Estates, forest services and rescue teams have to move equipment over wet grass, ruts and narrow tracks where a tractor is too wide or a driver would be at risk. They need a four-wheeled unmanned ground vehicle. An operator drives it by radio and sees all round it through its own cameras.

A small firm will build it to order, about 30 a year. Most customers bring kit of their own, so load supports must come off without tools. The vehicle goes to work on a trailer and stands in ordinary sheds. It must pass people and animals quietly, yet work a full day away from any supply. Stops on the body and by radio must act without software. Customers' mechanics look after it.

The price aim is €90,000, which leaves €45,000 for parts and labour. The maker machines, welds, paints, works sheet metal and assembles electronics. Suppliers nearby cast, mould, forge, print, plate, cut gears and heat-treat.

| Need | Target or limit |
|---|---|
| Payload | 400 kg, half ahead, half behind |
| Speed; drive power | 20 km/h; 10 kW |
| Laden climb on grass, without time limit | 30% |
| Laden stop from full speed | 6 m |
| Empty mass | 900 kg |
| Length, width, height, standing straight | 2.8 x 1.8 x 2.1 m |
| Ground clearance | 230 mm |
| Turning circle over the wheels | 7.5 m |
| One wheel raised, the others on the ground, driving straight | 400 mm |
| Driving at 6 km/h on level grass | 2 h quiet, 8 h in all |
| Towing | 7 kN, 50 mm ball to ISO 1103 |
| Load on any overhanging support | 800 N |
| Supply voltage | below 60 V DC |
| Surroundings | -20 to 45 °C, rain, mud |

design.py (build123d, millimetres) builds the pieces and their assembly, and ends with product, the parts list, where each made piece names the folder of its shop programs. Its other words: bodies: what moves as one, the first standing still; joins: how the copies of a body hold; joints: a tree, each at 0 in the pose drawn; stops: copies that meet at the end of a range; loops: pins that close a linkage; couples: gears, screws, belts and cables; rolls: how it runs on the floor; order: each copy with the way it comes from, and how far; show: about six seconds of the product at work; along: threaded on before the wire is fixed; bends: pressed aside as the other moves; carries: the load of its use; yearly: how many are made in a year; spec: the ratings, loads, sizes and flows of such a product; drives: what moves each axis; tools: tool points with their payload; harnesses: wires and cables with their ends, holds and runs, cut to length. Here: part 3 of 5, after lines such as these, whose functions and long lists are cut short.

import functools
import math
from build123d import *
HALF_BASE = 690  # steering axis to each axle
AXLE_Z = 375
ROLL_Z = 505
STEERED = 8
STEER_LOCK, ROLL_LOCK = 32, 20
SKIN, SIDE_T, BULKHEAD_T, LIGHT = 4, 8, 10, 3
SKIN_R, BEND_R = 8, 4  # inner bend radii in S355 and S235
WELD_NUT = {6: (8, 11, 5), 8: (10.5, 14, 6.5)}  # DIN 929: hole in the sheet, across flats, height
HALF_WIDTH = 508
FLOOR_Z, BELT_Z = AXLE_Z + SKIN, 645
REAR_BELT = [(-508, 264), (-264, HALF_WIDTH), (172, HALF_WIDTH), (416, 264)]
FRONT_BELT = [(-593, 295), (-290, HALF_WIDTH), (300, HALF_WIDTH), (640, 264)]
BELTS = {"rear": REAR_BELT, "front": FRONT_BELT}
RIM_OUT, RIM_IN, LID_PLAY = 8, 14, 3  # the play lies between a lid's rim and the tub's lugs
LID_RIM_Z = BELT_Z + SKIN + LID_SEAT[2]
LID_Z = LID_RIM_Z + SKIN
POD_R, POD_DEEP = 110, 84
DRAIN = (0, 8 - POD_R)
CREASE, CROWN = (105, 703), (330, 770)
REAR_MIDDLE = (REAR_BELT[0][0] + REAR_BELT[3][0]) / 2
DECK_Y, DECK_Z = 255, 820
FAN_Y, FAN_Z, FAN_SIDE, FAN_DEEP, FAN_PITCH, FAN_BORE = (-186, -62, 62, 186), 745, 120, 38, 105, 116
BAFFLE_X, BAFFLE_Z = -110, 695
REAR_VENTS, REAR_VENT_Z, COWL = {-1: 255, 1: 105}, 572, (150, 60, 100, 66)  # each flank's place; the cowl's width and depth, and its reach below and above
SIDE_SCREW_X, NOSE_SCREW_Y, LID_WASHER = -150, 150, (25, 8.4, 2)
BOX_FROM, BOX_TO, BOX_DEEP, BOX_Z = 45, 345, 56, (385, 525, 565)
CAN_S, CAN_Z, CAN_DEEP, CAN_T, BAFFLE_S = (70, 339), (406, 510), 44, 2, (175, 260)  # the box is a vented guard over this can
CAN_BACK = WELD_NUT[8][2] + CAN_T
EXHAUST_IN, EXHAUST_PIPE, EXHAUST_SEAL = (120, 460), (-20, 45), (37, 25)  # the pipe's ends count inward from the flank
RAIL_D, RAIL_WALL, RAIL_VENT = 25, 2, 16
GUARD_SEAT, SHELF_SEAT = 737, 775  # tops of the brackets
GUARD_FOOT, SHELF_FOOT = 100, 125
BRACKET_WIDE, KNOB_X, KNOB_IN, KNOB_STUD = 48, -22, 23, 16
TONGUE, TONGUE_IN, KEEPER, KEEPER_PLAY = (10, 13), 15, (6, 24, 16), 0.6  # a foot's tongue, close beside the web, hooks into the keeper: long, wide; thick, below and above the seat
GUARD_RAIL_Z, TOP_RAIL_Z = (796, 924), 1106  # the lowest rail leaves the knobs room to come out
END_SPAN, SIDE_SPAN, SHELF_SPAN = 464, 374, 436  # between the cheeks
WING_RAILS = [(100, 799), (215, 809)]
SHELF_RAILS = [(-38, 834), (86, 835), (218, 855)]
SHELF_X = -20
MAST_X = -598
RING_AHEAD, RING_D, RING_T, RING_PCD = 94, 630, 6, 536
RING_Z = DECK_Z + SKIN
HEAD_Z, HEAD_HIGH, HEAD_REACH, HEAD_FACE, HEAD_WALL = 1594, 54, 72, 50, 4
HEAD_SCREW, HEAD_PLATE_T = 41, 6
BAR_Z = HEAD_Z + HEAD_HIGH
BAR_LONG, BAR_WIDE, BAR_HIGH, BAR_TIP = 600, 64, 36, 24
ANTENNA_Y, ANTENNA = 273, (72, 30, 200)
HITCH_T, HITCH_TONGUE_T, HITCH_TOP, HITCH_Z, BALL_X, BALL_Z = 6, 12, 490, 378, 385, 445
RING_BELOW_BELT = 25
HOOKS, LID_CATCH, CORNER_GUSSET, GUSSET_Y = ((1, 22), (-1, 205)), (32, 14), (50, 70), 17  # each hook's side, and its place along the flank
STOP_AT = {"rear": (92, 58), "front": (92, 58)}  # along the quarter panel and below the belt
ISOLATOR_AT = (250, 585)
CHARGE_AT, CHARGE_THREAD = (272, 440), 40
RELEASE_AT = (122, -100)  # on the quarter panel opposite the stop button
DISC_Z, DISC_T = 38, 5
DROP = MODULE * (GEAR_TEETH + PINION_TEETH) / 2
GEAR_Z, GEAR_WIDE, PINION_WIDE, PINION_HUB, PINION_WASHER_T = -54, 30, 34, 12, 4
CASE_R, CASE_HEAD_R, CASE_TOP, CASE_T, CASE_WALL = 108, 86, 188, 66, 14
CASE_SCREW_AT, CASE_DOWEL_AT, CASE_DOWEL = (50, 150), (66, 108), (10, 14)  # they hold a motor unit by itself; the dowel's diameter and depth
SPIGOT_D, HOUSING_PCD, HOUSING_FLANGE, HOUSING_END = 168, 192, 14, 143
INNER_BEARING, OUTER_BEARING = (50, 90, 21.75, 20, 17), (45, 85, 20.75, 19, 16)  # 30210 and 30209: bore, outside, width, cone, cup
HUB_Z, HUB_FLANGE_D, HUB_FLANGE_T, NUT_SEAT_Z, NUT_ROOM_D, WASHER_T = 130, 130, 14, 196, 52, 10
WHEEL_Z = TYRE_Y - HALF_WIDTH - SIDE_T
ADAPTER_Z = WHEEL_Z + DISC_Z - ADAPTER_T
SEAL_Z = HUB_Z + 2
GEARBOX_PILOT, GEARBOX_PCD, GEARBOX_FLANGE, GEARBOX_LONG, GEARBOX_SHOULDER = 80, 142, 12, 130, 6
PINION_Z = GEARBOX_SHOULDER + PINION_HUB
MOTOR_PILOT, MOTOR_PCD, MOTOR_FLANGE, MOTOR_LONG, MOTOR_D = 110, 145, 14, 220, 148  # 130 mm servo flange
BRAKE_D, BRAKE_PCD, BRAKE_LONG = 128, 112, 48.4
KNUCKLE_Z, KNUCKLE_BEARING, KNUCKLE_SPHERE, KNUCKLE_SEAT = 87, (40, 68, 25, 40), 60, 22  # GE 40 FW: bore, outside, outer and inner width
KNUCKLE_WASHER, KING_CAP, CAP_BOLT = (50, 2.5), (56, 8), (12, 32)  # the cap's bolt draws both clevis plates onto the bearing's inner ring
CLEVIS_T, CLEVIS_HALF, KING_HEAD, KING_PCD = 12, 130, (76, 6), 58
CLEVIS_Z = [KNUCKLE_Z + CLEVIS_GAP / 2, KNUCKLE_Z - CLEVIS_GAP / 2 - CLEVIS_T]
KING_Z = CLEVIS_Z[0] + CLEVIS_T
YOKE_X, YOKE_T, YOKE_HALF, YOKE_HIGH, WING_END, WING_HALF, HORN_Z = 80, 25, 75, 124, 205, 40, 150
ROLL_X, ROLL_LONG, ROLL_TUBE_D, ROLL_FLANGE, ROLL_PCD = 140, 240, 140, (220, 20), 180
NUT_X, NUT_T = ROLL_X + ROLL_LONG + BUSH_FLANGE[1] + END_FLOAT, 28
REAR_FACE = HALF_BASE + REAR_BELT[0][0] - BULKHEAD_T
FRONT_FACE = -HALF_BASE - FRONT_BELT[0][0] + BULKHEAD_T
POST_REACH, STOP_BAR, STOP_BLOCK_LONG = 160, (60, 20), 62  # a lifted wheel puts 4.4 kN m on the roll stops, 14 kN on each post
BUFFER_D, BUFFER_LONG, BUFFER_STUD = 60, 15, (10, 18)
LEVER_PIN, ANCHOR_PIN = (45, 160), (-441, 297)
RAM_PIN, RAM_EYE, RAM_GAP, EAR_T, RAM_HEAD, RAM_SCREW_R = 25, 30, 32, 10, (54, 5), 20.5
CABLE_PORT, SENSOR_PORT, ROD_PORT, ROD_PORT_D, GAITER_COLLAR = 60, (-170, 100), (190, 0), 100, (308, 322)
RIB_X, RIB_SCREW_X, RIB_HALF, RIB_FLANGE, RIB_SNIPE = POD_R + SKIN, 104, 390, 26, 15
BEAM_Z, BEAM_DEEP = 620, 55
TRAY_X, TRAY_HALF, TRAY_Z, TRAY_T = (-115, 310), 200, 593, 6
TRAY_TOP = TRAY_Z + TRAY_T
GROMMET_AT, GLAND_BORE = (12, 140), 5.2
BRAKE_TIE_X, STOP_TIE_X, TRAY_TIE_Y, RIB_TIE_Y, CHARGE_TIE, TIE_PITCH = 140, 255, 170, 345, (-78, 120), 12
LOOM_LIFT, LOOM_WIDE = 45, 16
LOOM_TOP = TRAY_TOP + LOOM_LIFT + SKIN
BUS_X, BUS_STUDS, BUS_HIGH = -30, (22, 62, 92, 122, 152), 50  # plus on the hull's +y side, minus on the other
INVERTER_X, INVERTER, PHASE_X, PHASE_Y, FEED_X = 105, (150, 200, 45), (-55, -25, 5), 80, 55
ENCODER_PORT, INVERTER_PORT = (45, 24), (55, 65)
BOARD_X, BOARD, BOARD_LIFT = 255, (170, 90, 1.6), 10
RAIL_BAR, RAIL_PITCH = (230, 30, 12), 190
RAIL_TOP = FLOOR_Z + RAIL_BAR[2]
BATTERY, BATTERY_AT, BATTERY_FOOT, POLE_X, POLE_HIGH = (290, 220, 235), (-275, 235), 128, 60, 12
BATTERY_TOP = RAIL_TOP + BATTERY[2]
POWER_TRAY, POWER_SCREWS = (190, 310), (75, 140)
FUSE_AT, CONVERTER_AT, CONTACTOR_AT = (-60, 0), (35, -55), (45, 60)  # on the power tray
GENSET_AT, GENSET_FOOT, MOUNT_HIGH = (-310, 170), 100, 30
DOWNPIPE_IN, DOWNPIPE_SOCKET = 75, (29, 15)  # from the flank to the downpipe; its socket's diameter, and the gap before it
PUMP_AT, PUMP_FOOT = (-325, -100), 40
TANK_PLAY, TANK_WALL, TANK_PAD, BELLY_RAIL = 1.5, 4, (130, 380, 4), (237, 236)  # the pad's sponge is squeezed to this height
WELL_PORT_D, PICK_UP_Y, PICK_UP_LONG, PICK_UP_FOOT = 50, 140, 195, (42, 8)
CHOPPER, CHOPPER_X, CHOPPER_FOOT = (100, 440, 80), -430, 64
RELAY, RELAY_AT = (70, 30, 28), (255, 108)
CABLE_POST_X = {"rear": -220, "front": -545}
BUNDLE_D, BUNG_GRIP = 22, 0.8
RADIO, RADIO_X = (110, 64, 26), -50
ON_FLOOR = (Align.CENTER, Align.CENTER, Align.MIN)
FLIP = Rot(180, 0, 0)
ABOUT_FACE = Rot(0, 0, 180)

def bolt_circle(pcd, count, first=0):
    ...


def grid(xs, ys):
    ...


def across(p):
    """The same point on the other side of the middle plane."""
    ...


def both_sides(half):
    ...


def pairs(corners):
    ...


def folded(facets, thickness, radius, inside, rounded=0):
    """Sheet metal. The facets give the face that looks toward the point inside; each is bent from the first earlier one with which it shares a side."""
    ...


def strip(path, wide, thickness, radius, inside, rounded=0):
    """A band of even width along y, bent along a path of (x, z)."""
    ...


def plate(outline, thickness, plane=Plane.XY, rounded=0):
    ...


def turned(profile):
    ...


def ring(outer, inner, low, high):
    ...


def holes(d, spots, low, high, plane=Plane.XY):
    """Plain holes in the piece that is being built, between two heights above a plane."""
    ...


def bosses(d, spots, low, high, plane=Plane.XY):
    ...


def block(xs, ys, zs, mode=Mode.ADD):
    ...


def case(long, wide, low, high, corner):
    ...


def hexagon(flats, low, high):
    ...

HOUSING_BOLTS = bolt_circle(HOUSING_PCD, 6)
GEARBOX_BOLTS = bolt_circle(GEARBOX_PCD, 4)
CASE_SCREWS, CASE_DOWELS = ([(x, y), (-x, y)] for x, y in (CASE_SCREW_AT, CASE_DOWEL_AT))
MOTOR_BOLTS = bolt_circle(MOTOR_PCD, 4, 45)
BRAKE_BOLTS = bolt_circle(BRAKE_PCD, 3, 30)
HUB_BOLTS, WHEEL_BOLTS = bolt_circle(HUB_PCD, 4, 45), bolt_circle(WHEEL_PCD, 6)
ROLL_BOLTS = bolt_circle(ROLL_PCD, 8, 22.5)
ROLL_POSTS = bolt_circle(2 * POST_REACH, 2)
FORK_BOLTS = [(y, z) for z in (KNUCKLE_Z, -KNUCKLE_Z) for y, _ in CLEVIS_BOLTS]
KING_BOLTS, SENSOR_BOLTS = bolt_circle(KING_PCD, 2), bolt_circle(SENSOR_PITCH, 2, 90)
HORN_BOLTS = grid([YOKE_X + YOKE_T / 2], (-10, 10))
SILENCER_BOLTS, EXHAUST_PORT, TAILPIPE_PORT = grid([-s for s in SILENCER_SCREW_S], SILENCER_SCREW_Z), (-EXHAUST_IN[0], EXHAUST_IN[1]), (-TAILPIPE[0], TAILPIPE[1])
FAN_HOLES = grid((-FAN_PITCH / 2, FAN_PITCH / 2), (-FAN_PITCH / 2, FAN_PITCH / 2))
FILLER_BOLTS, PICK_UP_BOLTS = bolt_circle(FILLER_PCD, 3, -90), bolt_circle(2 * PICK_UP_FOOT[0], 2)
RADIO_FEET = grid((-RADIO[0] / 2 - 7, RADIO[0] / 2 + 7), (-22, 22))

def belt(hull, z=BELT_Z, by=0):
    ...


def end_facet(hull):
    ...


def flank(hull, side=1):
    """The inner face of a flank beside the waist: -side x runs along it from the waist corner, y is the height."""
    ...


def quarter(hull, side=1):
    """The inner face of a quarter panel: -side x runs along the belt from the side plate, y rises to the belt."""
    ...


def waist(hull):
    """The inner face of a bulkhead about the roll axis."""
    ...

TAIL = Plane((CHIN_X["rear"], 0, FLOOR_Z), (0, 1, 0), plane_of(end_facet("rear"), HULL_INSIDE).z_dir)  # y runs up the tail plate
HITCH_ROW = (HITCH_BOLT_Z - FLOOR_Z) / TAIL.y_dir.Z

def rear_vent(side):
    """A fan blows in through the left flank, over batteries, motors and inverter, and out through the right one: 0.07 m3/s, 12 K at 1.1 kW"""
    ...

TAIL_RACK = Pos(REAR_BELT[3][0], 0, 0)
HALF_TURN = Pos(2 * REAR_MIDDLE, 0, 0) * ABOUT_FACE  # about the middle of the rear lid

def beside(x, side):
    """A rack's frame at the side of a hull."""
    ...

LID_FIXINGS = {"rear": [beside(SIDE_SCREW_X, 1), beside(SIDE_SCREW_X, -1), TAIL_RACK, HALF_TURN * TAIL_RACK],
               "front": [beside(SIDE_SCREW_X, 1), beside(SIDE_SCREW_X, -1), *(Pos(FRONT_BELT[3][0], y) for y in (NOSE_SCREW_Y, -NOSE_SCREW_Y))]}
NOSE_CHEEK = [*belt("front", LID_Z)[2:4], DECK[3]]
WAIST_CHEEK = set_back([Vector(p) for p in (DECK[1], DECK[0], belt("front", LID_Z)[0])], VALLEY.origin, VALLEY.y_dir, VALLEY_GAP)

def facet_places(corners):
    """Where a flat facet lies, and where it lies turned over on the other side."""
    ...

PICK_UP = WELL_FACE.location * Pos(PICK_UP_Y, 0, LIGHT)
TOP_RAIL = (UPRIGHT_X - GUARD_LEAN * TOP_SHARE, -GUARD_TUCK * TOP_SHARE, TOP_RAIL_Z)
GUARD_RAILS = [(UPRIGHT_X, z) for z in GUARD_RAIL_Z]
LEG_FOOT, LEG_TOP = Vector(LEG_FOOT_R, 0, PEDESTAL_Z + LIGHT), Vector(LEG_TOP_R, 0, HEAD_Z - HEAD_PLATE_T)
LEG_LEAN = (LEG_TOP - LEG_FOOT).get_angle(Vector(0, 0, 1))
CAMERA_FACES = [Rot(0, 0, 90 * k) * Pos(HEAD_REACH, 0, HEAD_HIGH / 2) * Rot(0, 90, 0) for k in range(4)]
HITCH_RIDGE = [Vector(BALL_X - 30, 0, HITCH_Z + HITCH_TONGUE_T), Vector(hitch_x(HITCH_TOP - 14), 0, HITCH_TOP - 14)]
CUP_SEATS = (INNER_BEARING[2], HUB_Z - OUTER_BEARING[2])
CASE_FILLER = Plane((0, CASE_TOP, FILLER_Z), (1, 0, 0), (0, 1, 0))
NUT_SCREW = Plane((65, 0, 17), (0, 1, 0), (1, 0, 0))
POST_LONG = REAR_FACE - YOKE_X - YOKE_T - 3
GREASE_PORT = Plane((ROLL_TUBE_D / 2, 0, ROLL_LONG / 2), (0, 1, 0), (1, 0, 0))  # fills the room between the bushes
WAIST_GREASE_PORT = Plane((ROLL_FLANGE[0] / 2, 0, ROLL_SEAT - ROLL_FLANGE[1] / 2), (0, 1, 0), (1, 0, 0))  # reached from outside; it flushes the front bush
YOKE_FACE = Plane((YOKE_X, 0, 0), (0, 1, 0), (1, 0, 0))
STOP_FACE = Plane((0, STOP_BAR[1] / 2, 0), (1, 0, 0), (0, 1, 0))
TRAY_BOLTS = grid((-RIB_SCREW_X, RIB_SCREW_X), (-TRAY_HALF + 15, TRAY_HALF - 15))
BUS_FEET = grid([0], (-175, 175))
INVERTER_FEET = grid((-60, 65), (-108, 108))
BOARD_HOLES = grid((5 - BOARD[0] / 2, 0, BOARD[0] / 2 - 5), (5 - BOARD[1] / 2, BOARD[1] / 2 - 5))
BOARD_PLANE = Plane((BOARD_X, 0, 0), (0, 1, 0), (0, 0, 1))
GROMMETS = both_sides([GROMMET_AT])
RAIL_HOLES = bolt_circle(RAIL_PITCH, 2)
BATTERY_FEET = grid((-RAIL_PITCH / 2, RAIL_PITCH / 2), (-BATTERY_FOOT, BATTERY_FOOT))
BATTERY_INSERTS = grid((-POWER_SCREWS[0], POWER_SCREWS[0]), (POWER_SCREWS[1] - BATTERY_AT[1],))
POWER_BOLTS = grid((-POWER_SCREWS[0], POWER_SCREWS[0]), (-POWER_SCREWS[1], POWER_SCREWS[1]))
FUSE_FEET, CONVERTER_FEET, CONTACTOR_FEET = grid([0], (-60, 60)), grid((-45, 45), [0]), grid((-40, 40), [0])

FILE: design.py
POWER_FEET = [(x + u, y + v) for (x, y), feet in ((FUSE_AT, FUSE_FEET), (CONVERTER_AT, CONVERTER_FEET), (CONTACTOR_AT, CONTACTOR_FEET)) for u, v in feet]
TRAY_FEET = [(x + u, v) for x, feet in ((BUS_X, BUS_FEET), (INVERTER_X, INVERTER_FEET)) for u, v in feet]
GENSET_FEET = grid((-RAIL_PITCH / 2, RAIL_PITCH / 2), (-GENSET_FOOT, GENSET_FOOT))
PUMP_FEET = grid((-PUMP_FOOT, PUMP_FOOT), (-RAIL_PITCH / 2, RAIL_PITCH / 2))
CHOPPER_FEET = grid((-CHOPPER_FOOT, CHOPPER_FOOT), (-RAIL_PITCH / 2, RAIL_PITCH / 2))
RELAY_FEET = bolt_circle(RELAY[0] + 14, 2)
RELAY_BOLTS = [(RELAY_AT[0] + x, RELAY_AT[1] + y) for x, y in RELAY_FEET]
FOOT_T, LUG_ROOM = 5, 1.2  # of all bought units


def tie_holes(spot, turn):
    """Two holes that leave a bridge for a cable tie."""
    return [(spot[0] + x, spot[1] + y) for x, y in bolt_circle(TIE_PITCH, 2, turn)]


def waist_beam(hull):
    """Backs the bulkhead's upper edge, and leads the joint's bending moment into the flanks."""
    inner = flank(hull).origin - flank(hull).x_dir * (BEAM_DEEP / -flank(hull).x_dir.X)
    return plate(both_sides([BELTS[hull][0], (inner.X, inner.Y)]), SIDE_T)


def make_rear_waist_beam():
    return waist_beam("rear")


def make_front_waist_beam():
    return waist_beam("front")


def make_cross_rib():
    """Carries the wheels' overhang from side plate to side plate. Its flange leaves the gear cases room, and water drains through its cut corners."""
    under = TRAY_Z - SKIN
    web = [(RIB_X, y, z) for y, z in ((RIB_HALF, under), (HALF_WIDTH, under - 30), (HALF_WIDTH, FLOOR_Z + RIB_SNIPE), (HALF_WIDTH - RIB_SNIPE, FLOOR_Z))]
    with BuildPart() as rib:
        add(folded([both_sides(web), both_sides([web[0], (RIB_X - RIB_FLANGE, RIB_HALF, under)])], SKIN, BEND_R, (0, 0, FLOOR_Z)))
        holes(110, grid(range(-300, 301, 150), [AXLE_Z + DROP]), RIB_X, RIB_X + SKIN, Plane.YZ)
        holes(WELD_NUT[6][0], TRAY_BOLTS[2:], under, TRAY_Z)
        holes(5.5, both_sides(tie_holes((RIB_SCREW_X, RIB_TIE_Y), 90)), under, TRAY_Z)
    return rib.part


def make_equipment_tray():
    with BuildPart() as tray:
        add(plate(both_sides(grid(TRAY_X, [TRAY_HALF])), TRAY_T, rounded=8))
        holes(7.5, TRAY_BOLTS, 0, TRAY_T)
        holes(16, GROMMETS, 0, TRAY_T)
        holes(5, TRAY_FEET + RELAY_BOLTS, 0, TRAY_T)
        holes(6, both_sides(tie_holes((BRAKE_TIE_X, TRAY_TIE_Y), 90) + tie_holes((STOP_TIE_X, TRAY_TIE_Y), 0) + tie_holes(CHARGE_TIE, 0)), 0, TRAY_T)
        holes(3, BOARD_HOLES, 0, TRAY_T, BOARD_PLANE)
    return tray.part


def make_lacing_frame():
    """Three bars above the tray's edges, to which the leads are tied."""
    x, y = TRAY_BOLTS[-1]
    with BuildPart() as frame:
        add(case(2 * x + LOOM_WIDE, 2 * y + LOOM_WIDE, 0, SKIN, 6))
        add(Pos(2 * LOOM_WIDE, 0) * case(2 * x + 3 * LOOM_WIDE, 2 * y - LOOM_WIDE, 0, SKIN, 6), mode=Mode.SUBTRACT)
        holes(7, TRAY_BOLTS, 0, SKIN)
        holes(6, both_sides(grid([-x], range(TIE_PITCH // 2, y - LOOM_WIDE, TIE_PITCH))), 0, SKIN)
    return frame.part


def make_power_tray():
    with BuildPart() as tray:
        add(case(*POWER_TRAY, 0, TRAY_T, 8))
        holes(7.5, POWER_BOLTS, 0, TRAY_T)
        holes(5, POWER_FEET, 0, TRAY_T)
    return tray.part


def make_mount_rail():
    with BuildPart() as bar:
        add(case(*RAIL_BAR[:2], 0, RAIL_BAR[2], 8))
        holes(8, RAIL_HOLES, 0, RAIL_BAR[2])
    return bar.part


def make_cable_post():
    top = ROLL_Z - BUNDLE_D / 2 - FLOOR_Z - SKIN
    return strip([(0, SKIN), (25, SKIN), (25, top), (-15, top)], 24, SKIN, BEND_R, (0, top / 2), 2)


EXHAUST = flank("front").location * Pos(*EXHAUST_PORT) * Rot(0, 180, 0)  # z runs into the hull, y up
SILENCER = flank("front").offset(SKIN)
GENSET = Pos(*GENSET_AT, RAIL_TOP + MOUNT_HIGH)


def make_exhaust_pipe():
    return ring(RAIL_D, RAIL_D - 2 * RAIL_WALL, *EXHAUST_PIPE)


def make_exhaust_seal():
    return ring(EXHAUST_SEAL[0], RAIL_D, 0, EXHAUST_SEAL[1])


def make_exhaust_clamp():
    """Band, lugs and bolt as one piece"""
    d = DOWNPIPE_SOCKET[0]
    with BuildPart() as clamp:
        add(ring(d + 3, d, 0, 18))
        block((-8, 8), (d / 2, d / 2 + 12), (0, 18))
        bosses(6, [(d / 2 + 7, 9)], -18, 8, Plane.YZ)
        add(Plane.YZ.location * Pos(d / 2 + 7, 9) * hexagon(10, 8, 12))
    return clamp.part


def make_controller_board():
    with BuildPart() as board:
        Box(*BOARD, align=ON_FLOOR)
        holes(3.2, BOARD_HOLES, 0, BOARD[2])
    return board.part


# ---------------------------------------------------------------- bought units

def studs(d, spots, z):
    """Terminal studs on collars that stand 5 above a case, each with its nut over the cable's lug."""
    bosses(2.2 * d, spots, z - 5, z)
    bosses(d, spots, z, z + 1.6 * d)
    nut = hexagon(1.65 * d, z + LUG_ROOM, z + LUG_ROOM + 0.8 * d)
    with Locations(*spots):
        add(nut)


def footed(long, wide, feet, hole):
    with BuildPart() as foot:
        add(case(long, wide, 0, FOOT_T, 5))
        holes(hole, feet, 0, FOOT_T)
    return foot.part


def make_battery():
    with BuildPart() as pack:
        add(footed(RAIL_BAR[0], 2 * BATTERY_FOOT + 26, BATTERY_FEET, 10))
        add(case(*BATTERY[:2], 0, BATTERY[2], 20))
        bosses(30, bolt_circle(2 * POLE_X, 2), BATTERY[2], BATTERY[2] + POLE_HIGH - 5)
        studs(8, bolt_circle(2 * POLE_X, 2), BATTERY[2] + POLE_HIGH)
        holes(6, BATTERY_INSERTS, BATTERY[2] - 12, BATTERY[2])
    return pack.part


def make_distribution_block():
    """The studs' insulating boots are left off"""
    with BuildPart() as bus:
        add(footed(50, 370, BUS_FEET, 5.5))
        add(case(50, 325, 0, BUS_HIGH - 5, 5))
        studs(8, both_sides(grid([0], BUS_STUDS)), BUS_HIGH)
    return bus.part


def make_inverter():
    with BuildPart() as inverter:
        add(footed(INVERTER[0], INVERTER[1] + 32, INVERTER_FEET, 5.5))
        add(case(*INVERTER[:2], 0, INVERTER[2], 8))
        studs(6, both_sides(grid(PHASE_X, [PHASE_Y])), BUS_HIGH)
        studs(8, both_sides([(FEED_X, BUS_STUDS[0])]), BUS_HIGH)
        bosses(14, [ENCODER_PORT], -INVERTER[1] / 2 - 8, INVERTER[1] / 2 + 8, Plane.XZ)
        with Locations(INVERTER_PORT):
            add(case(14, 14, INVERTER[2], BUS_HIGH, 1))
    return inverter.part


def make_main_fuse():
    with BuildPart() as fuse:
        add(footed(36, 136, FUSE_FEET, 5.5))
        add(case(36, 96, 0, 20, 4))
        block((-10, 10), (-16, 16), (20, 30))
        studs(8, bolt_circle(62, 2, 90), 25)
    return fuse.part


def make_contactor():
    with BuildPart() as contactor:
        add(footed(94, 30, CONTACTOR_FEET, 5.5))
        bosses(64, [(0, 0)], 0, 50)
        studs(8, bolt_circle(32, 2, 90), 55)
    return contactor.part


def make_converter():
    with BuildPart() as converter:
        add(footed(104, 40, CONVERTER_FEET, 5.5))
        add(case(74, 120, 0, 34, 4))
        for x in range(-24, 25, 12):
            block((x - 3.5, x + 3.5), (-60, 60), (24, 34), Mode.SUBTRACT)
    return converter.part


def make_isolator():
    with BuildPart() as switch:
        add(case(70, 60, -45, 0, 8))
        bosses(22, [(0, 0)], 0, 14)
        bosses(12, [(0, 0)], 14, 24)
        block((-9, 9), (-3, 3), (24, 40))  # key
        for d, spots in ((8, [(-20, 12), (20, 12), (20, -15)]), (4, [(-20, -15)])):
            bosses(2.2 * d, spots, -50, -45)
            bosses(d, spots, -62, -50)
            nut = hexagon(1.65 * d, -50 - LUG_ROOM - 0.8 * d, -50 - LUG_ROOM)
            with Locations(*spots):
                add(nut)
    return switch.part


def thin_nut(d, flats, high):
    with BuildPart() as nut:
        add(hexagon(flats, 0, high))
        holes(d, [(0, 0)], 0, high)
    return nut.part


def make_switch_nut():
    return thin_nut(22, 27, 5)


def make_gland_nut():
    return thin_nut(16, 19, 3)


def make_camera_nut():
    return thin_nut(20, 24, 3)


def weld_nut(d):
    pilot, flats, high = WELD_NUT[d]
    with BuildPart() as nut:
        add(thin_nut(d, flats, high))
        add(ring(pilot - 0.2, d, -0.8, 0))
    return nut.part


def make_weld_nut():
    return weld_nut(8)


def make_rib_nut():
    return weld_nut(6)


def make_silencer_nut():
    return weld_nut(8)


def make_lid_washer():
    return ring(*LID_WASHER[:2], 0, LID_WASHER[2])


def make_stop_button():
    return turned([(0, -16), (11, -16), (11, 0), (15, 0), (15, 11), (9, 11), (9, 20), (20, 22), (20, 33), (14, 38), (0, 39)])


def make_stop_contacts():
    return case(30, 38, -47, -16, 2)


def make_cable_gland():
    with BuildPart() as gland:
        add(hexagon(20, 0, 5))
        add(turned([(0, -15), (8, -15), (8, 7), (9.5, 7), (9.5, 21, 3), (0, 21)]))
        holes(GLAND_BORE, [(0, 0)], -15, 21)
    return gland.part


def make_lid_socket():
    with BuildPart() as socket:
        add(hexagon(20, 0, 4))
        add(turned([(0, -20), (7, -20), (7, -10), (8, -10), (8, 1), (6, 4), (6, 12), (0, 12)]))
    return socket.part


def make_grommet():
    return turned([(5, -2), (9.5, -2, 1), (9.5, 0), (8, 0), (8, TRAY_T), (11, TRAY_T), (11, TRAY_T + 2, 1), (5, TRAY_T + 2)])


def make_drain_plug():
    """A rubber duckbill in its head lets water out and none in; one piece here"""
    with BuildPart() as plug:
        add(hexagon(13, 0, 8))
        bosses(8, [(0, 0)], -8, 0)
        holes(5, [(0, 0)], -8, 6)
        block((-2, 2), (-0.3, 0.3), (6, 8), Mode.SUBTRACT)
    return plug.part


def standoff(d, flats, high, stud):
    with BuildPart() as pillar:
        add(hexagon(flats, 0, high))
        bosses(d, [(0, 0)], -stud, 0)
        holes(d, [(0, 0)], high - 2 * d, high)
    return pillar.part


def make_board_standoff():
    return standoff(3, 5.5, BOARD_LIFT, 6)


def make_tray_standoff():
    return standoff(6, 13, LOOM_LIFT, 16)


RADIO_PORTS = (-42, -20, 2, 24)


def make_radio():
    with BuildPart() as radio:
        add(footed(RADIO[0] + 28, RADIO[1], RADIO_FEET, 3.5))
        add(case(*RADIO[:2], 0, RADIO[2], 4))
        bosses(9, grid(RADIO_PORTS, [19]), -RADIO[1] / 2 - 3, RADIO[1] / 2 + 3, Plane.XZ)
    return radio.part


def make_fan():
    """Frame and impeller as one piece"""
    with BuildPart() as fan:
        add(case(FAN_SIDE, FAN_SIDE, 0, FAN_DEEP, 6))
        holes(FAN_BORE, [(0, 0)], 0, FAN_DEEP)
        holes(4.5, FAN_HOLES, 0, FAN_DEEP)
        bosses(54, [(0, 0)], 0, FAN_DEEP - 3)
        with PolarLocations(42, 4, 45):
            Box(36, 4, 4, align=ON_FLOOR)
        with Locations((0, 0, FAN_DEEP / 2)), PolarLocations(38, 5):
            Box(32, 30, 1.5, rotation=(40, 0, 0))
    return fan.part


def make_engine_mount():
    return turned([(0, -10), (4, -10, 0.6), (4, 0), (20, 0), (20, 2), (18, 8), (18, MOUNT_HIGH - 8), (20, MOUNT_HIGH - 2), (20, MOUNT_HIGH), (4, MOUNT_HIGH), (4, MOUNT_HIGH - 13), (0, MOUNT_HIGH - 13)])


def make_generator_set():
    """Crankcase, fan shroud, leaning cylinder, air cleaner, alternator with its rectifier, and the exhaust's lagged flexible downpipe with its slit socket."""
    mouth = Plane(GENSET.inverse() * EXHAUST)
    crank, (x, y, z) = 122, mouth.offset(DOWNPIPE_IN).origin
    cylinder = Plane((10, 0, crank), (1, 0, 0), (0, 1, 0.7))
    with BuildPart() as genset:
        add(footed(RAIL_BAR[0], 2 * GENSET_FOOT + 36, GENSET_FEET, 9))
        add(case(140, 160, 0, 195, 25))
        bosses(172, [(0, crank)], 60, 165, Plane.YZ)
        bosses(170, [(0, crank)], -185, -60, Plane.YZ)
        block((-180, -85), (-60, 60), (190, 225))
        block((78, 160), (-30, 80), (195, 265))
        bosses(76, [(0, 0)], 50, 185, cylinder)
        for fin in range(100, 170, 12):
            add(cylinder * case(104, 104, fin, fin + 4, 16))
        bosses(30, [(y, 212)], x - 16, 10, Plane.YZ)
        bosses(34, [(x, y)], z - 18, 230)
        bosses(DOWNPIPE_SOCKET[0], [(0, 0)], DOWNPIPE_SOCKET[1], DOWNPIPE_IN, mouth)
        for fold in range(50, 120, 10):
            bosses(40, [(x, y)], z + fold, z + fold + 5)
        holes(RAIL_D, [(0, 0)], 0, EXHAUST_PIPE[1] + 5, mouth)
        bosses(8, [(55, 215)], 160, 172, Plane.YZ)  # fuel inlet
        studs(6, grid([-130], (-40, 0)), 230)
        block((-137, -123), (33, 47), (225, 230))
    return genset.part


PUMP_PORTS = grid((30, -30), [48])  # on the side away from the cylinder, so that the hoses keep a radius of 80 and more


def make_power_pack():
    """Manifold with the directional valve on top, between the motor and the oil tank."""
    with BuildPart() as pack:
        add(footed(110, RAIL_PITCH + 26, PUMP_FEET, 10))
        block((-55, 55), (-60, 60), (0, 135))
        bosses(114, [(0, 70)], 55, 195, Plane.YZ)
        bosses(118, [(0, 70)], -205, -55, Plane.YZ)
        bosses(32, [(-170, 0)], 120, 148)
        block((-35, 35), (-10, 36), (135, 182))
        bosses(42, [(13, 159)], -90, 90, Plane.YZ)
        block((-7, 7), (6, 20), (182, 187))
        bosses(20, PUMP_PORTS, 135, 140)
        block((98, 128), (-35, 35), (110, 140))
        studs(6, grid([113], (-20, 20)), 145)
    return pack.part


def make_brake_chopper():
    """An open resistor grid in the fans' draught takes what the wheels give back when the batteries cannot."""
    long, wide, high = CHOPPER
    with BuildPart() as chopper:
        add(footed(2 * CHOPPER_FOOT + 24, RAIL_PITCH + 26, CHOPPER_FEET, 10))
        add(case(long, wide, 0, high, 4))
        for _, y in both_sides(grid([0], range(50, wide // 2 - 10, 22))):
            block((-long, long), (y - 9, y + 9), (22, high - 4), Mode.SUBTRACT)
    return chopper.part


def make_stop_relay():
    with BuildPart() as relay:
        add(footed(RELAY[0] + 28, 20, RELAY_FEET, 5.5))
        add(case(*RELAY[:2], 0, RELAY[2], 3))
    return relay.part


def make_charge_socket():
    """With its cap on."""
    return turned([(0, -30), (CHARGE_THREAD / 2 - 1, -30), (CHARGE_THREAD / 2 - 1, -14), (CHARGE_THREAD / 2, -14), (CHARGE_THREAD / 2, 0), (28, 0), (28, 4), (23, 4), (23, 10), (26, 10), (26, 32, 3), (0, 32)])


def make_socket_nut():
    return thin_nut(CHARGE_THREAD, 46, 6)


def make_release_socket():
    return make_lid_socket()


# ---------------------------------------------------------------- standard fasteners

STANDARD = {
    "Housing screw": "ISO4762 M10x40", "Gearbox screw": "ISO4762 M8x25", "Motor screw": "ISO4762 M8x25", "Brake screw": "ISO4762 M6x60", "Pinion bolt": "ISO4017 M10x20",
    "Hub nut": "ISO7040 M20", "Case screw": "ISO4762 M10x25", "Case dowel": "ISO2338 10x28", "Fork screw": "ISO4762 M16x30", "Cap bolt": "ISO4017 M12x30",
    "Roll housing screw": "ISO4762 M16x30", "Nut set screw": "ISO4026 M8x20", "King pin screw": "ISO4762 M8x16", "Cylinder pin screw": "ISO4762 M6x12",
    "Sensor screw": "ISO4762 M4x8", "Magnet arm screw": "ISO4762 M6x12", "Foot screw": "ISO4762 M8x16", "Belly screw": "ISO7380 M8x20", "Tray screw": "ISO4762 M6x12",
    "Unit screw": "ISO4762 M5x12", "Board screw": "ISO4762 M3x6", "Fan screw": "ISO4762 M4x45", "Radio screw": "ISO4762 M3x8", "Lid screw": "ISO7380 M8x20",
    "Ring screw": "ISO7380 M8x20", "Head screw": "ISO4762 M6x65", "Hitch bolt": "ISO4017 M10x30", "Hitch nut": "ISO7040 M10", "Tow ball nut": "ISO7040 M20",
    "Silencer screw": "ISO4762 M8x12", "Deck screw": "ISO7380 M8x12", "Filler screw": "ISO4762 M5x10",
}
ACROSS = {3: 5.5, 4: 7, 5: 8.5, 6: 10, 8: 13, 10: 16, 12: 18, 14: 21, 16: 24, 20: 30}  # cap head, or hexagon across flats
HEX_KEY = {3: 2.5, 4: 3, 5: 4, 6: 5, 8: 6, 10: 8, 16: 14}
HEX_HEAD = {10: 6.4, 12: 7.5, 14: 8.8}
LOCK_NUT = {10: (8.4, 11.4), 20: (18, 24)}


@functools.cache
def make_standard(name):
    kind, size = name.split()
    d, long = (int(n) for n in (size.lstrip("M") + "x0").split("x")[:2])
    with BuildPart() as fastener:
        if kind == "ISO2338":
            bosses(d, [(0, 0)], 0, long)
        elif kind == "ISO7040":
            add(thin_nut(d, ACROSS[d], LOCK_NUT[d][0]))
            add(ring(0.9 * ACROSS[d], d, *LOCK_NUT[d]))
        else:
            add(turned([(0, -long), (d / 2, -long, 0.4), (d / 2, 0), (0, 0)]))
        if kind == "ISO4762":
            bosses(ACROSS[d], [(0, 0)], 0, d)
            add(hexagon(HEX_KEY[d], 0.45 * d, d), mode=Mode.SUBTRACT)
        elif kind == "ISO4017":
            add(hexagon(ACROSS[d], 0, HEX_HEAD[d]))
        elif kind == "ISO7380":
            add(turned([(0, 0), (7, 0), (7, 0.8), (5.8, 2.8), (3.4, 4.4), (0, 4.4)]))
            add(hexagon(5, 1.8, 4.4), mode=Mode.SUBTRACT)
        elif kind == "ISO4026":
            add(hexagon(4, -4, 0), mode=Mode.SUBTRACT)
    return fastener.part


# ---------------------------------------------------------------- where the copies stand

STEER = Rot(0, 0, STEERED)
HULLS = ("rear", "front")
CORNERS = {"rear left": ("rear", -1), "rear right": ("rear", 1), "front left": ("front", 1), "front right": ("front", -1)}
END_GUARDS, SHELVES = ("tail guard", "waist guard"), ("left shelf", "right shelf")
SPANS = {**dict.fromkeys(END_GUARDS, END_SPAN), "side guard": SIDE_SPAN, "spare brackets": SIDE_SPAN, **dict.fromkeys(SHELVES, SHELF_SPAN)}

FRAMES = {"rear": Pos(HALF_BASE, 0, 0), "front": STEER * Pos(-HALF_BASE, 0, 0) * ABOUT_FACE, "yoke": Pos(0, 0, ROLL_Z), "roll": Pos(0, 0, ROLL_Z), "clevis": STEER * Pos(0, 0, ROLL_Z)}
FRAMES |= {corner: FRAMES[hull] * Plane((0, side * (HALF_WIDTH + SIDE_T), AXLE_Z), (-side, 0, 0), (0, side, 0)).location for corner, (hull, side) in CORNERS.items()}
FRAMES |= {"tail guard": FRAMES["rear"] * TAIL_RACK, "waist guard": FRAMES["rear"] * HALF_TURN * TAIL_RACK,
           "side guard": FRAMES["rear"] * beside(REAR_MIDDLE, 1), "spare brackets": FRAMES["rear"] * beside(REAR_MIDDLE, -1),
           "left shelf": FRAMES["front"] * beside(SHELF_X, 1), "right shelf": FRAMES["front"] * beside(SHELF_X, -1),
           "mast": FRAMES["front"] * Pos(MAST_X, 0, 0) * ABOUT_FACE}


def on(frames, *places):
    """The same places in each of these frames."""
    return [(frame, FRAMES[frame] * place) for frame in ([frames] if isinstance(frames, str) else frames) for place in places or [Pos()]]


def at(spots, z, plane=Plane.XY, turn=Pos()):
    return [plane.location * Pos(x, y, z) * turn for x, y in spots]


def feet(racks, x, z):
    return [copy for rack in racks for copy in on(rack, *(Pos(x, way * (SPANS[rack] / 2 - KNOB_IN), z) for way in (1, -1)))]


def lid_fixings(hull, place=Pos()):
    return on(hull, *(fixing * place for fixing in LID_FIXINGS[hull]))


def side_plates(hull):
    return on(hull, *(Pos(0, y, AXLE_Z) * Rot(90, 0, 0) for y in (HALF_WIDTH + SIDE_T, -HALF_WIDTH)))


GUARD_PLACES = [*END_GUARDS, "side guard", "spare brackets"]
GUSSET = Pos(0, SKIN - BRACKET_WIDE / 2) * Rot(90, 0, 0)
NEXT_CORNER = Pos(*REAR_BELT[1]) * Rot(0, 0, 90) * Pos(-Vector(REAR_BELT[3]))
BAR_TOP = BAR_Z + LIGHT + BAR_HIGH
ANTENNA_SPOTS = [(0, -ANTENNA_Y), (0, ANTENNA_Y)]

PLACES = {
    "Rear floor": on("rear"),
    "Front floor": on("front"),
    "Nose plate": on("front", facet_places(end_facet("front"))[0]),
    "Rear right quarter": on("rear"),
    "Rear left quarter": on("rear"),
    "Front left quarter": on("front"),
    "Front right quarter": on("front"),
    "Rear side plate": side_plates("rear"),
    "Front side plate": side_plates("front"),
    "Rear bulkhead": on("rear", waist("rear").location),
    "Front bulkhead": on("front", waist("front").location),
    "Pod shell": on(CORNERS, Pos(0, 0, -SIDE_T - POD_DEEP)),
    "Pod cap": on(CORNERS, Pos(0, 0, -SIDE_T - POD_DEEP - SKIN)),
    "Rear rim": on("rear", Pos(0, 0, BELT_Z)),
    "Rear lid rim": on("rear", Pos(0, 0, LID_RIM_Z)),
    "Front rim": on("front", Pos(0, 0, BELT_Z)),
    "Front lid rim": on("front", Pos(0, 0, LID_RIM_Z)),
    "Rear gasket": on("rear", Pos(0, 0, BELT_Z + SKIN)),
    "Front gasket": on("front", Pos(0, 0, BELT_Z + SKIN)),
    "Lid seat": [copy for hull in HULLS for a, b in pairs(belt(hull, BELT_Z + SKIN, -RIM_OUT / 2)) for copy in on(hull, Plane((Vector(a) + Vector(b)) / 2, Vector(b) - Vector(a), (0, 0, 1)).location)],
    "Rear lid lug": lid_fixings("rear"),
    "Front lid lug": lid_fixings("front"),
    "Lid tail sector": on("rear"),
    "Lid waist sector": on("rear", HALF_TURN),
    "Lid right sector": on("rear"),
    "Lid left sector": on("rear"),
    "Lid corner sector": on("rear", Pos(), NEXT_CORNER, HALF_TURN, HALF_TURN * NEXT_CORNER),
    "Lid crown": on("rear", Pos(0, 0, CROWN[1])),
    "Front deck": on("front"),
    "Left shoulder": on("front"),
    "Right shoulder": on("front"),
    "Nose cheek": on("front", *facet_places(NOSE_CHEEK)),
    "Waist cheek": on("front", *facet_places(WAIST_CHEEK)),
    "Fan wall": on("front", waist("front").location),
    "Air baffle": on("front", Plane.YZ.offset(BAFFLE_X).location),
    "Splash plate": on("front"),
    "Vent cowl": on("rear", *(rear_vent(side).offset(SKIN).location for side in REAR_VENTS)),
    "Vent hood": on("front"),
    "Silencer box": on("front", SILENCER.location),
    "Silencer back": on("front", SILENCER.location),
    "Silencer can": on("front", SILENCER.location),

    "Silencer baffle": on("front", *(SILENCER.location * Pos(-s, sum(CAN_Z) / 2, (CAN_BACK + CAN_DEEP) / 2) * turn * Plane.YZ.location for s, turn in zip(BAFFLE_S, (ABOUT_FACE, Pos())))),
    "Silencer nut": on("front", *at(SILENCER_BOLTS, CAN_BACK - CAN_T, SILENCER, FLIP)),
    "Silencer screw": on("front", *at(SILENCER_BOLTS, -SKIN, SILENCER, FLIP)),
    "Tailpipe": on("front", *at([TAILPIPE_PORT], BOX_DEEP + 10, SILENCER, Rot(90, 0, 0))),
    "Guard bracket": feet(GUARD_PLACES, 0, 0),
    "Shelf bracket": feet(SHELVES, 0, 0),
    "Guard gusset": [(rack, place * GUSSET) for rack, place in feet(GUARD_PLACES, 0, 0)],
    "Shelf gusset": [(rack, place * GUSSET) for rack, place in feet(SHELVES, 0, 0)],
    "Toe keeper": [(rack, place * Plane.YZ.offset(-KEEPER[0]).location) for rack, place in feet(GUARD_PLACES, -GUARD_FOOT, GUARD_SEAT) + feet(SHELVES, -SHELF_FOOT, SHELF_SEAT)],
    "End cheek": on(END_GUARDS, Pos(0, END_SPAN / 2)),
    "Mirrored end cheek": on(END_GUARDS, Pos(0, -END_SPAN / 2)),
    "Side cheek": on("side guard", Pos(0, SIDE_SPAN / 2)),
    "Mirrored side cheek": on("side guard", Pos(0, -SIDE_SPAN / 2)),
    "Shelf cheek": on(SHELVES, Pos(0, SHELF_SPAN / 2)),
    "Mirrored shelf cheek": on(SHELVES, Pos(0, -SHELF_SPAN / 2)),
    "End rail": on(END_GUARDS, *(Pos(x, 0, z) for x, z in GUARD_RAILS)),
    "End top rail": on(END_GUARDS, Pos(TOP_RAIL[0], 0, TOP_RAIL_Z)),
    "Side rail": on("side guard", *(Pos(x, 0, z) for x, z in GUARD_RAILS + WING_RAILS)),
    "Side top rail": on("side guard", Pos(TOP_RAIL[0], 0, TOP_RAIL_Z)),
    "Shelf rail": on(SHELVES, *(Pos(x, 0, z) for x, z in SHELF_RAILS)),
    "Star knob": feet(GUARD_PLACES[:3], KNOB_X, GUARD_SEAT + SKIN) + feet(GUARD_PLACES[3:], KNOB_X, GUARD_SEAT) + feet(SHELVES, KNOB_X, SHELF_SEAT + SKIN),
    "Mast ring": on("mast", Pos(-RING_AHEAD, 0, RING_Z)),
    "Mast pedestal": on("mast"),
    "Mast leg": on("mast", *(Rot(0, 0, 120 * k) * Pos(LEG_FOOT) * Rot(0, -LEG_LEAN, 0) for k in range(3))),
    "Head plate": on("mast", Pos(0, 0, HEAD_Z - HEAD_PLATE_T)),
    "Camera head": on("mast", Pos(0, 0, HEAD_Z)),
    "Head cap": on("mast", Pos(0, 0, BAR_Z)),
    "Crossbar": on("mast", Pos(0, 0, BAR_Z + LIGHT)),
    "Antenna": on("mast", *at(ANTENNA_SPOTS, BAR_TOP)),
    "Camera": on("mast", *(Pos(0, 0, HEAD_Z) * face for face in CAMERA_FACES)),
    "Hitch plate": on("rear", TAIL.offset(SKIN).location),
    "Hitch backing": on("rear", TAIL.location * Pos(0, HITCH_ROW, -HITCH_T)),
    "Hitch tongue": on("rear", Pos(0, 0, HITCH_Z)),
    "Hitch gusset": on("rear", *(Pos(0, y + HITCH_T / 2) * Rot(90, 0, 0) for y in (-GUSSET_Y, GUSSET_Y))),
    "Hitch cover": on("rear", Plane(sum(HITCH_RIDGE, Vector()) / 2, HITCH_RIDGE[1] - HITCH_RIDGE[0], Vector(0, 1, 0).cross(HITCH_RIDGE[1] - HITCH_RIDGE[0])).location),
    "Tow ball": on("rear", Pos(BALL_X, 0, HITCH_Z + HITCH_TONGUE_T)),
    "Lashing ring": [copy for hull in HULLS for side in (1, -1) for copy in on(hull, quarter(hull, side).location * Pos(-side * 140, -RING_BELOW_BELT, SKIN))]
    + on("front", *(flank("front", side).location * Pos(-side * along, BELT_Z - RING_BELOW_BELT, SKIN) for side, along in ((1, 265), (-1, 120)))),
    "Strap hook": on("front", *(flank("front", side).location * Pos(-side * along, BELT_Z - RING_BELOW_BELT, SKIN) for side, along in HOOKS)),
    "Lid catch": on("front", *(flank("front", side).location * Pos(-side * along, LID_Z, RIM_OUT - SKIN) for side, along in HOOKS)),
    "Corner gusset": on("front", *(Pos(FRONT_BELT[0][0] - BULKHEAD_T, side * (FRONT_BELT[0][1] - SKIN) + SKIN / 2, BELT_Z) * Rot(90, 0, 0) for side in (1, -1))),
    "Tyre": on(["rear left", "front left"], Pos(0, 0, WHEEL_Z) * FLIP) + on(["rear right", "front right"], Pos(0, 0, WHEEL_Z)),
    "Wheel": on(CORNERS, Pos(0, 0, WHEEL_Z)),
}

QUARTER_TURN = Rot(0, 0, 90)
GEAR_CASE = Pos(0, 0, -SIDE_T - CASE_T)
GEARBOX = GEAR_CASE * Pos(0, DROP)
MOTOR = GEARBOX * Pos(0, 0, -GEARBOX_LONG)
BRAKE = MOTOR * Pos(0, 0, -MOTOR_LONG) * Rot(0, 180, 0)
PINION_END = GEARBOX * Pos(0, 0, PINION_Z + PINION_WIDE)

PLACES |= {
    "Gear case": on(CORNERS, GEAR_CASE),
    "Filler plug": on(CORNERS, GEAR_CASE * CASE_FILLER.location),
    "Case dowel": on(CORNERS, *at(CASE_DOWELS, -SIDE_T - CASE_DOWEL[1])),
    "Case screw": on(CORNERS, *at(CASE_SCREWS, 0)),
    "Gearbox housing": on(CORNERS, GEARBOX),
    "Gearbox output": on(CORNERS, GEARBOX * QUARTER_TURN),
    "Gearbox input": on(CORNERS, GEARBOX),
    "Gearbox screw": on(CORNERS, *at(GEARBOX_BOLTS, -GEARBOX_FLANGE, Plane(GEARBOX), FLIP)),
    "Pinion": on(CORNERS, GEARBOX * Pos(0, 0, PINION_Z) * QUARTER_TURN),
    "Pinion washer": on(CORNERS, PINION_END),
    "Pinion bolt": on(CORNERS, PINION_END * Pos(0, 0, PINION_WASHER_T)),
    "Motor stator": on(CORNERS, MOTOR),
    "Motor rotor": on(CORNERS, MOTOR),
    "Motor screw": on(CORNERS, *at(MOTOR_BOLTS, -MOTOR_FLANGE, Plane(MOTOR), FLIP)),
    "Brake body": on(CORNERS, BRAKE),
    "Brake disc": on(CORNERS, BRAKE),
    "Brake screw": on(CORNERS, *at(BRAKE_BOLTS, BRAKE_LONG, Plane(BRAKE))),
    "Bearing housing": on(CORNERS),
    "Housing screw": on(CORNERS, *at(HOUSING_BOLTS, HOUSING_FLANGE)),
    "Inner cup": on(CORNERS, Pos(0, 0, CUP_SEATS[0]) * FLIP),
    "Inner cone": on(CORNERS, Pos(0, 0, CUP_SEATS[0]) * FLIP),
    "Outer cup": on(CORNERS, Pos(0, 0, CUP_SEATS[1])),
    "Outer cone": on(CORNERS, Pos(0, 0, CUP_SEATS[1])),
    "Bearing spacer": on(CORNERS, Pos(0, 0, INNER_BEARING[3])),
    "Hub seal": on(CORNERS, Pos(0, 0, SEAL_Z)),
    "Axle": on(CORNERS, QUARTER_TURN),
    "Axle gear": on(CORNERS, QUARTER_TURN * Pos(0, 0, GEAR_Z)),
    "Hub": on(CORNERS, QUARTER_TURN),
    "Hub washer": on(CORNERS, Pos(0, 0, NUT_SEAT_Z)),
    "Hub nut": on(CORNERS, Pos(0, 0, NUT_SEAT_Z + WASHER_T)),
    "Wheel adapter": on(CORNERS, Pos(0, 0, ADAPTER_Z)),
    "Hub stud": on(CORNERS, *at(HUB_BOLTS, ADAPTER_Z - HUB_FLANGE_T)),
    "Adapter nut": on(CORNERS, *at(HUB_BOLTS, WHEEL_Z + DISC_Z + DISC_T)),
    "Wheel stud": on(CORNERS, *at(WHEEL_BOLTS, ADAPTER_Z)),
    "Wheel nut": on(CORNERS, *at(WHEEL_BOLTS, WHEEL_Z + DISC_Z + DISC_T)),
}


def along_roll(x):
    """On the roll axis, with z toward the tail and x up."""
    return Plane((x, 0, 0), (0, 0, 1), (1, 0, 0)).location


def top_and_bottom(*places):
    return [side * place for side in (Pos(), FLIP) for place in places]


RAM = Vector(LEVER_PIN).rotate(Axis.Z, -STEERED) - Vector(ANCHOR_PIN)
FRAMES["cylinder"] = FRAMES["clevis"] * Plane(ANCHOR_PIN, RAM, (0, 0, 1)).location
FRAMES["rod"] = FRAMES["cylinder"] * Pos(RAM.length, 0, 0)
LEVER, ANCHOR = Pos(*LEVER_PIN), Pos(*ANCHOR_PIN) * Rot(0, 0, 90)
EARS, EAR_TOP = (Pos(0, 0, RAM_GAP / 2), Pos(0, 0, -RAM_GAP / 2 - EAR_T)), Pos(0, 0, RAM_GAP / 2 + EAR_T)
PIN_SCREW = EAR_TOP * Pos(RAM_SCREW_R, 0, RAM_HEAD[1])
SENSOR_Z = KING_Z + KING_HEAD[1]
GAITER = waist("front").location * Pos(*ROD_PORT)
STOP_BLOCKS = [Rot(wing + way * ROLL_LOCK, 0, 0) * Plane((REAR_FACE - STOP_BLOCK_LONG / 2, POST_REACH, way * (STOP_BAR[1] + BUFFER_LONG)), (0, -way, 0), (1, 0, 0)).location for wing in (0, 180) for way in (1, -1)]

PLACES |= {
    "Clevis plate": on("clevis", *top_and_bottom(*(Pos(0, 0, z) for z in CLEVIS_Z))),
    "Clevis bar": on("clevis", *top_and_bottom(Pos(FRONT_FACE, 0, KNUCKLE_Z) * Plane.YZ.location)),
    "Fork screw": on("front", *at(FORK_BOLTS, 0, waist("front"), FLIP)),
    "King pin": on("clevis", *top_and_bottom(Pos(0, 0, KING_Z))),
    "King pin screw": on("clevis", *top_and_bottom(*at(KING_BOLTS, SENSOR_Z))),
    "King pin cap": on("clevis", *top_and_bottom(Pos(0, 0, CLEVIS_Z[1]) * FLIP)),
    "Cap bolt": on("clevis", *top_and_bottom(Pos(0, 0, CLEVIS_Z[1] - KING_CAP[1]) * FLIP)),
    "Knuckle washer": on("clevis", *top_and_bottom(*(Pos(0, 0, KNUCKLE_Z) * side for side in top_and_bottom(Pos(0, 0, KNUCKLE_BEARING[3] / 2))))),
    "Knuckle ball": on("clevis", *top_and_bottom(Pos(0, 0, KNUCKLE_Z))),
    "Knuckle race": on("yoke", *top_and_bottom(Pos(0, 0, KNUCKLE_Z))),
    "Yoke arm": on("yoke", *top_and_bottom(Pos(0, 0, KNUCKLE_Z - KNUCKLE_BEARING[2] / 2 + KNUCKLE_SEAT - YOKE_T))),
    "Yoke plate": on("yoke", YOKE_FACE.location),
    "Lever ear": on("yoke", *(LEVER * ear for ear in EARS)),
    "Anchor plate": on("clevis", *(ANCHOR * ear for ear in EARS)),
    "Anchor web": on("clevis", ANCHOR * Rot(-90, 0, 0)),
    "Cylinder pin": on("yoke", LEVER * EAR_TOP) + on("clevis", ANCHOR * EAR_TOP),
    "Cylinder pin screw": on("yoke", LEVER * PIN_SCREW) + on("clevis", ANCHOR * PIN_SCREW),
    "Cylinder barrel": on("cylinder"),
    "Cylinder rod": on("rod"),
    "Cylinder gaiter": on("front", GAITER),
    "Roll spindle": on("yoke", along_roll(YOKE_X + YOKE_T)),
    "Roll seal": on("yoke", along_roll(ROLL_X)),
    "Roll nut": on("yoke", along_roll(NUT_X)),
    "Nut set screw": on("yoke", along_roll(NUT_X) * NUT_SCREW.location),
    "Roll housing": on("roll", along_roll(ROLL_X)),
    "Roll bush": on("roll", along_roll(ROLL_X), along_roll(ROLL_X + ROLL_LONG) * FLIP),
    "Roll housing screw": on("roll", *at(ROLL_BOLTS, BULKHEAD_T, Plane(along_roll(REAR_FACE)))),
    "Grease nipple": on("roll", *(along_roll(ROLL_X) * port.location for port in (GREASE_PORT, WAIST_GREASE_PORT))),
    "Stop post": on("yoke", *at(ROLL_POSTS, YOKE_T + POST_LONG / 2, YOKE_FACE)),
    "Stop buffer": on("roll", *(stop * STOP_FACE.location for stop in STOP_BLOCKS)),
    "Stop block": on("roll", *STOP_BLOCKS),
    "Angle sensor": on("clevis", Pos(0, 0, SENSOR_Z)),
    "Sensor screw": on("clevis", *at(SENSOR_BOLTS, SENSOR_Z + 3)),
    "Magnet arm": on("yoke", Pos(0, 0, HORN_Z)),
    "Sensor magnet": on("yoke", Pos(0, 0, HORN_Z)),
    "Magnet arm screw": on("yoke", *at(HORN_BOLTS, HORN_Z + SKIN)),
}

BATTERIES = [Pos(*BATTERY_AT, RAIL_TOP), Pos(*across(BATTERY_AT), RAIL_TOP) * ABOUT_FACE]
POWER = Pos(BATTERY_AT[0], 0, BATTERY_TOP + TRAY_T)
PUMP = Pos(*PUMP_AT, RAIL_TOP)
CHOPPER_SEAT = Pos(CHOPPER_X, 0, DECK_Z - RAIL_BAR[2]) * FLIP
FANS = on("front", *at(grid(FAN_Y, [FAN_Z - ROLL_Z]), 0, waist("front"), Rot(0, 180, 0))) + on("rear", rear_vent(-1).location * Rot(0, 180, 0))
STOPS = {hull: quarter(hull).location * Pos(-STOP_AT[hull][0], -STOP_AT[hull][1]) for hull in HULLS}
ISOLATOR = flank("rear").location * Pos(-ISOLATOR_AT[0], ISOLATOR_AT[1])
CHARGE_SOCKET = flank("rear").location * Pos(-CHARGE_AT[0], CHARGE_AT[1])
RELEASES = [copy for hull in HULLS for copy in on(hull, quarter(hull, -1).location * Pos(*RELEASE_AT))]
SENSOR_GLAND = waist("front").location * Pos(*SENSOR_PORT)
OVER_SKIN = Pos(0, 0, SKIN)
POD_DRAIN = Pos(*DRAIN, -SIDE_T - POD_DEEP - SKIN) * FLIP

PLACES |= {
    "Cross rib": on(HULLS, Pos(), ABOUT_FACE),
    "Rear waist beam": on("rear", Pos(0, 0, BEAM_Z)),
    "Front waist beam": on("front", Pos(0, 0, BEAM_Z)),
    "Mount rail": on("rear", *at(both_sides([(BATTERY_AT[0], BATTERY_AT[1] + y) for y in (-BATTERY_FOOT, BATTERY_FOOT)]), FLOOR_Z))
    + on("front", *at([(GENSET_AT[0], GENSET_AT[1] + y) for y in (-GENSET_FOOT, GENSET_FOOT)] + both_sides([BELLY_RAIL]), FLOOR_Z))
    + on("front", *at([(PUMP_AT[0] + x, PUMP_AT[1]) for x in (-PUMP_FOOT, PUMP_FOOT)], FLOOR_Z, turn=QUARTER_TURN), *at(bolt_circle(2 * CHOPPER_FOOT, 2), -RAIL_BAR[2], Plane(CHOPPER_SEAT), QUARTER_TURN)),
    "Cable post": [copy for hull in HULLS for copy in on(hull, Pos(CABLE_POST_X[hull], 0, FLOOR_Z))],
    "Exhaust pipe": on("front", EXHAUST),
    "Exhaust seal": on("front", EXHAUST * Pos(0, 0, CAN_T - CAN_BACK - SKIN)),
    "Exhaust clamp": on("front", EXHAUST * Pos(0, 0, DOWNPIPE_SOCKET[1] + 2)),
    "Equipment tray": on(HULLS, Pos(0, 0, TRAY_Z)),
    "Tray standoff": on(HULLS, *at(TRAY_BOLTS, TRAY_TOP)),
    "Lacing frame": on(HULLS, Pos(0, 0, LOOM_TOP - SKIN)),
    "Tray screw": on(HULLS, *at(TRAY_BOLTS, LOOM_TOP)) + on("rear", *at(POWER_BOLTS, 0, Plane(POWER))),
    "Distribution block": on(HULLS, Pos(BUS_X, 0, TRAY_TOP)),
    "Inverter": on(HULLS, Pos(INVERTER_X, 0, TRAY_TOP)),
    "Unit screw": on(HULLS, *at(TRAY_FEET, TRAY_TOP + FOOT_T)) + on("rear", *at(POWER_FEET, FOOT_T, Plane(POWER)), *at(RELAY_BOLTS, TRAY_TOP + FOOT_T))
    + on("front", *at(PICK_UP_BOLTS, PICK_UP_FOOT[1], Plane(PICK_UP))),
    "Grommet": on(HULLS, *at(GROMMETS, TRAY_Z)),
    "Board standoff": on(HULLS, *at(BOARD_HOLES, TRAY_TOP, BOARD_PLANE)),
    "Controller board": on(HULLS, BOARD_PLANE.offset(TRAY_TOP + BOARD_LIFT).location),
    "Board screw": on(HULLS, *at(BOARD_HOLES, TRAY_TOP + BOARD_LIFT + BOARD[2], BOARD_PLANE)),
    "Battery": on("rear", *BATTERIES),
    "Power tray": on("rear", POWER * Pos(0, 0, -TRAY_T)),
    "Main fuse": on("rear", POWER * Pos(*FUSE_AT)),
    "Converter": on("rear", POWER * Pos(*CONVERTER_AT)),
    "Contactor": on("rear", POWER * Pos(*CONTACTOR_AT)),
    "Isolator": on("rear", ISOLATOR),
    "Charge socket": on("rear", CHARGE_SOCKET * OVER_SKIN),
    "Socket nut": on("rear", CHARGE_SOCKET * FLIP),
    "Release socket": [(hull, place * OVER_SKIN) for hull, place in RELEASES],
    "Stop relay": on("rear", Pos(*RELAY_AT, TRAY_TOP)),
    "Brake chopper": on("front", CHOPPER_SEAT),
    "Stop button": [copy for hull in HULLS for copy in on(hull, STOPS[hull] * OVER_SKIN)],
    "Stop contacts": [copy for hull in HULLS for copy in on(hull, STOPS[hull] * OVER_SKIN)],
    "Switch nut": [copy for hull in HULLS for copy in on(hull, STOPS[hull] * FLIP)] + on("rear", ISOLATOR * OVER_SKIN),
    "Generator set": on("front", GENSET),
    "Engine mount": on("front", *at(GENSET_FEET, -MOUNT_HIGH, Plane(GENSET))),
    "Power pack": on("front", PUMP),
    "Foot screw": on("rear", *(screw for pack in BATTERIES for screw in at(BATTERY_FEET, FOOT_T, Plane(pack))))
    + on("front", *at(GENSET_FEET, FOOT_T, Plane(GENSET)), *at(PUMP_FEET, FOOT_T, Plane(PUMP)), *at(CHOPPER_FEET, FOOT_T, Plane(CHOPPER_SEAT))),
    "Tank well": on("front"),
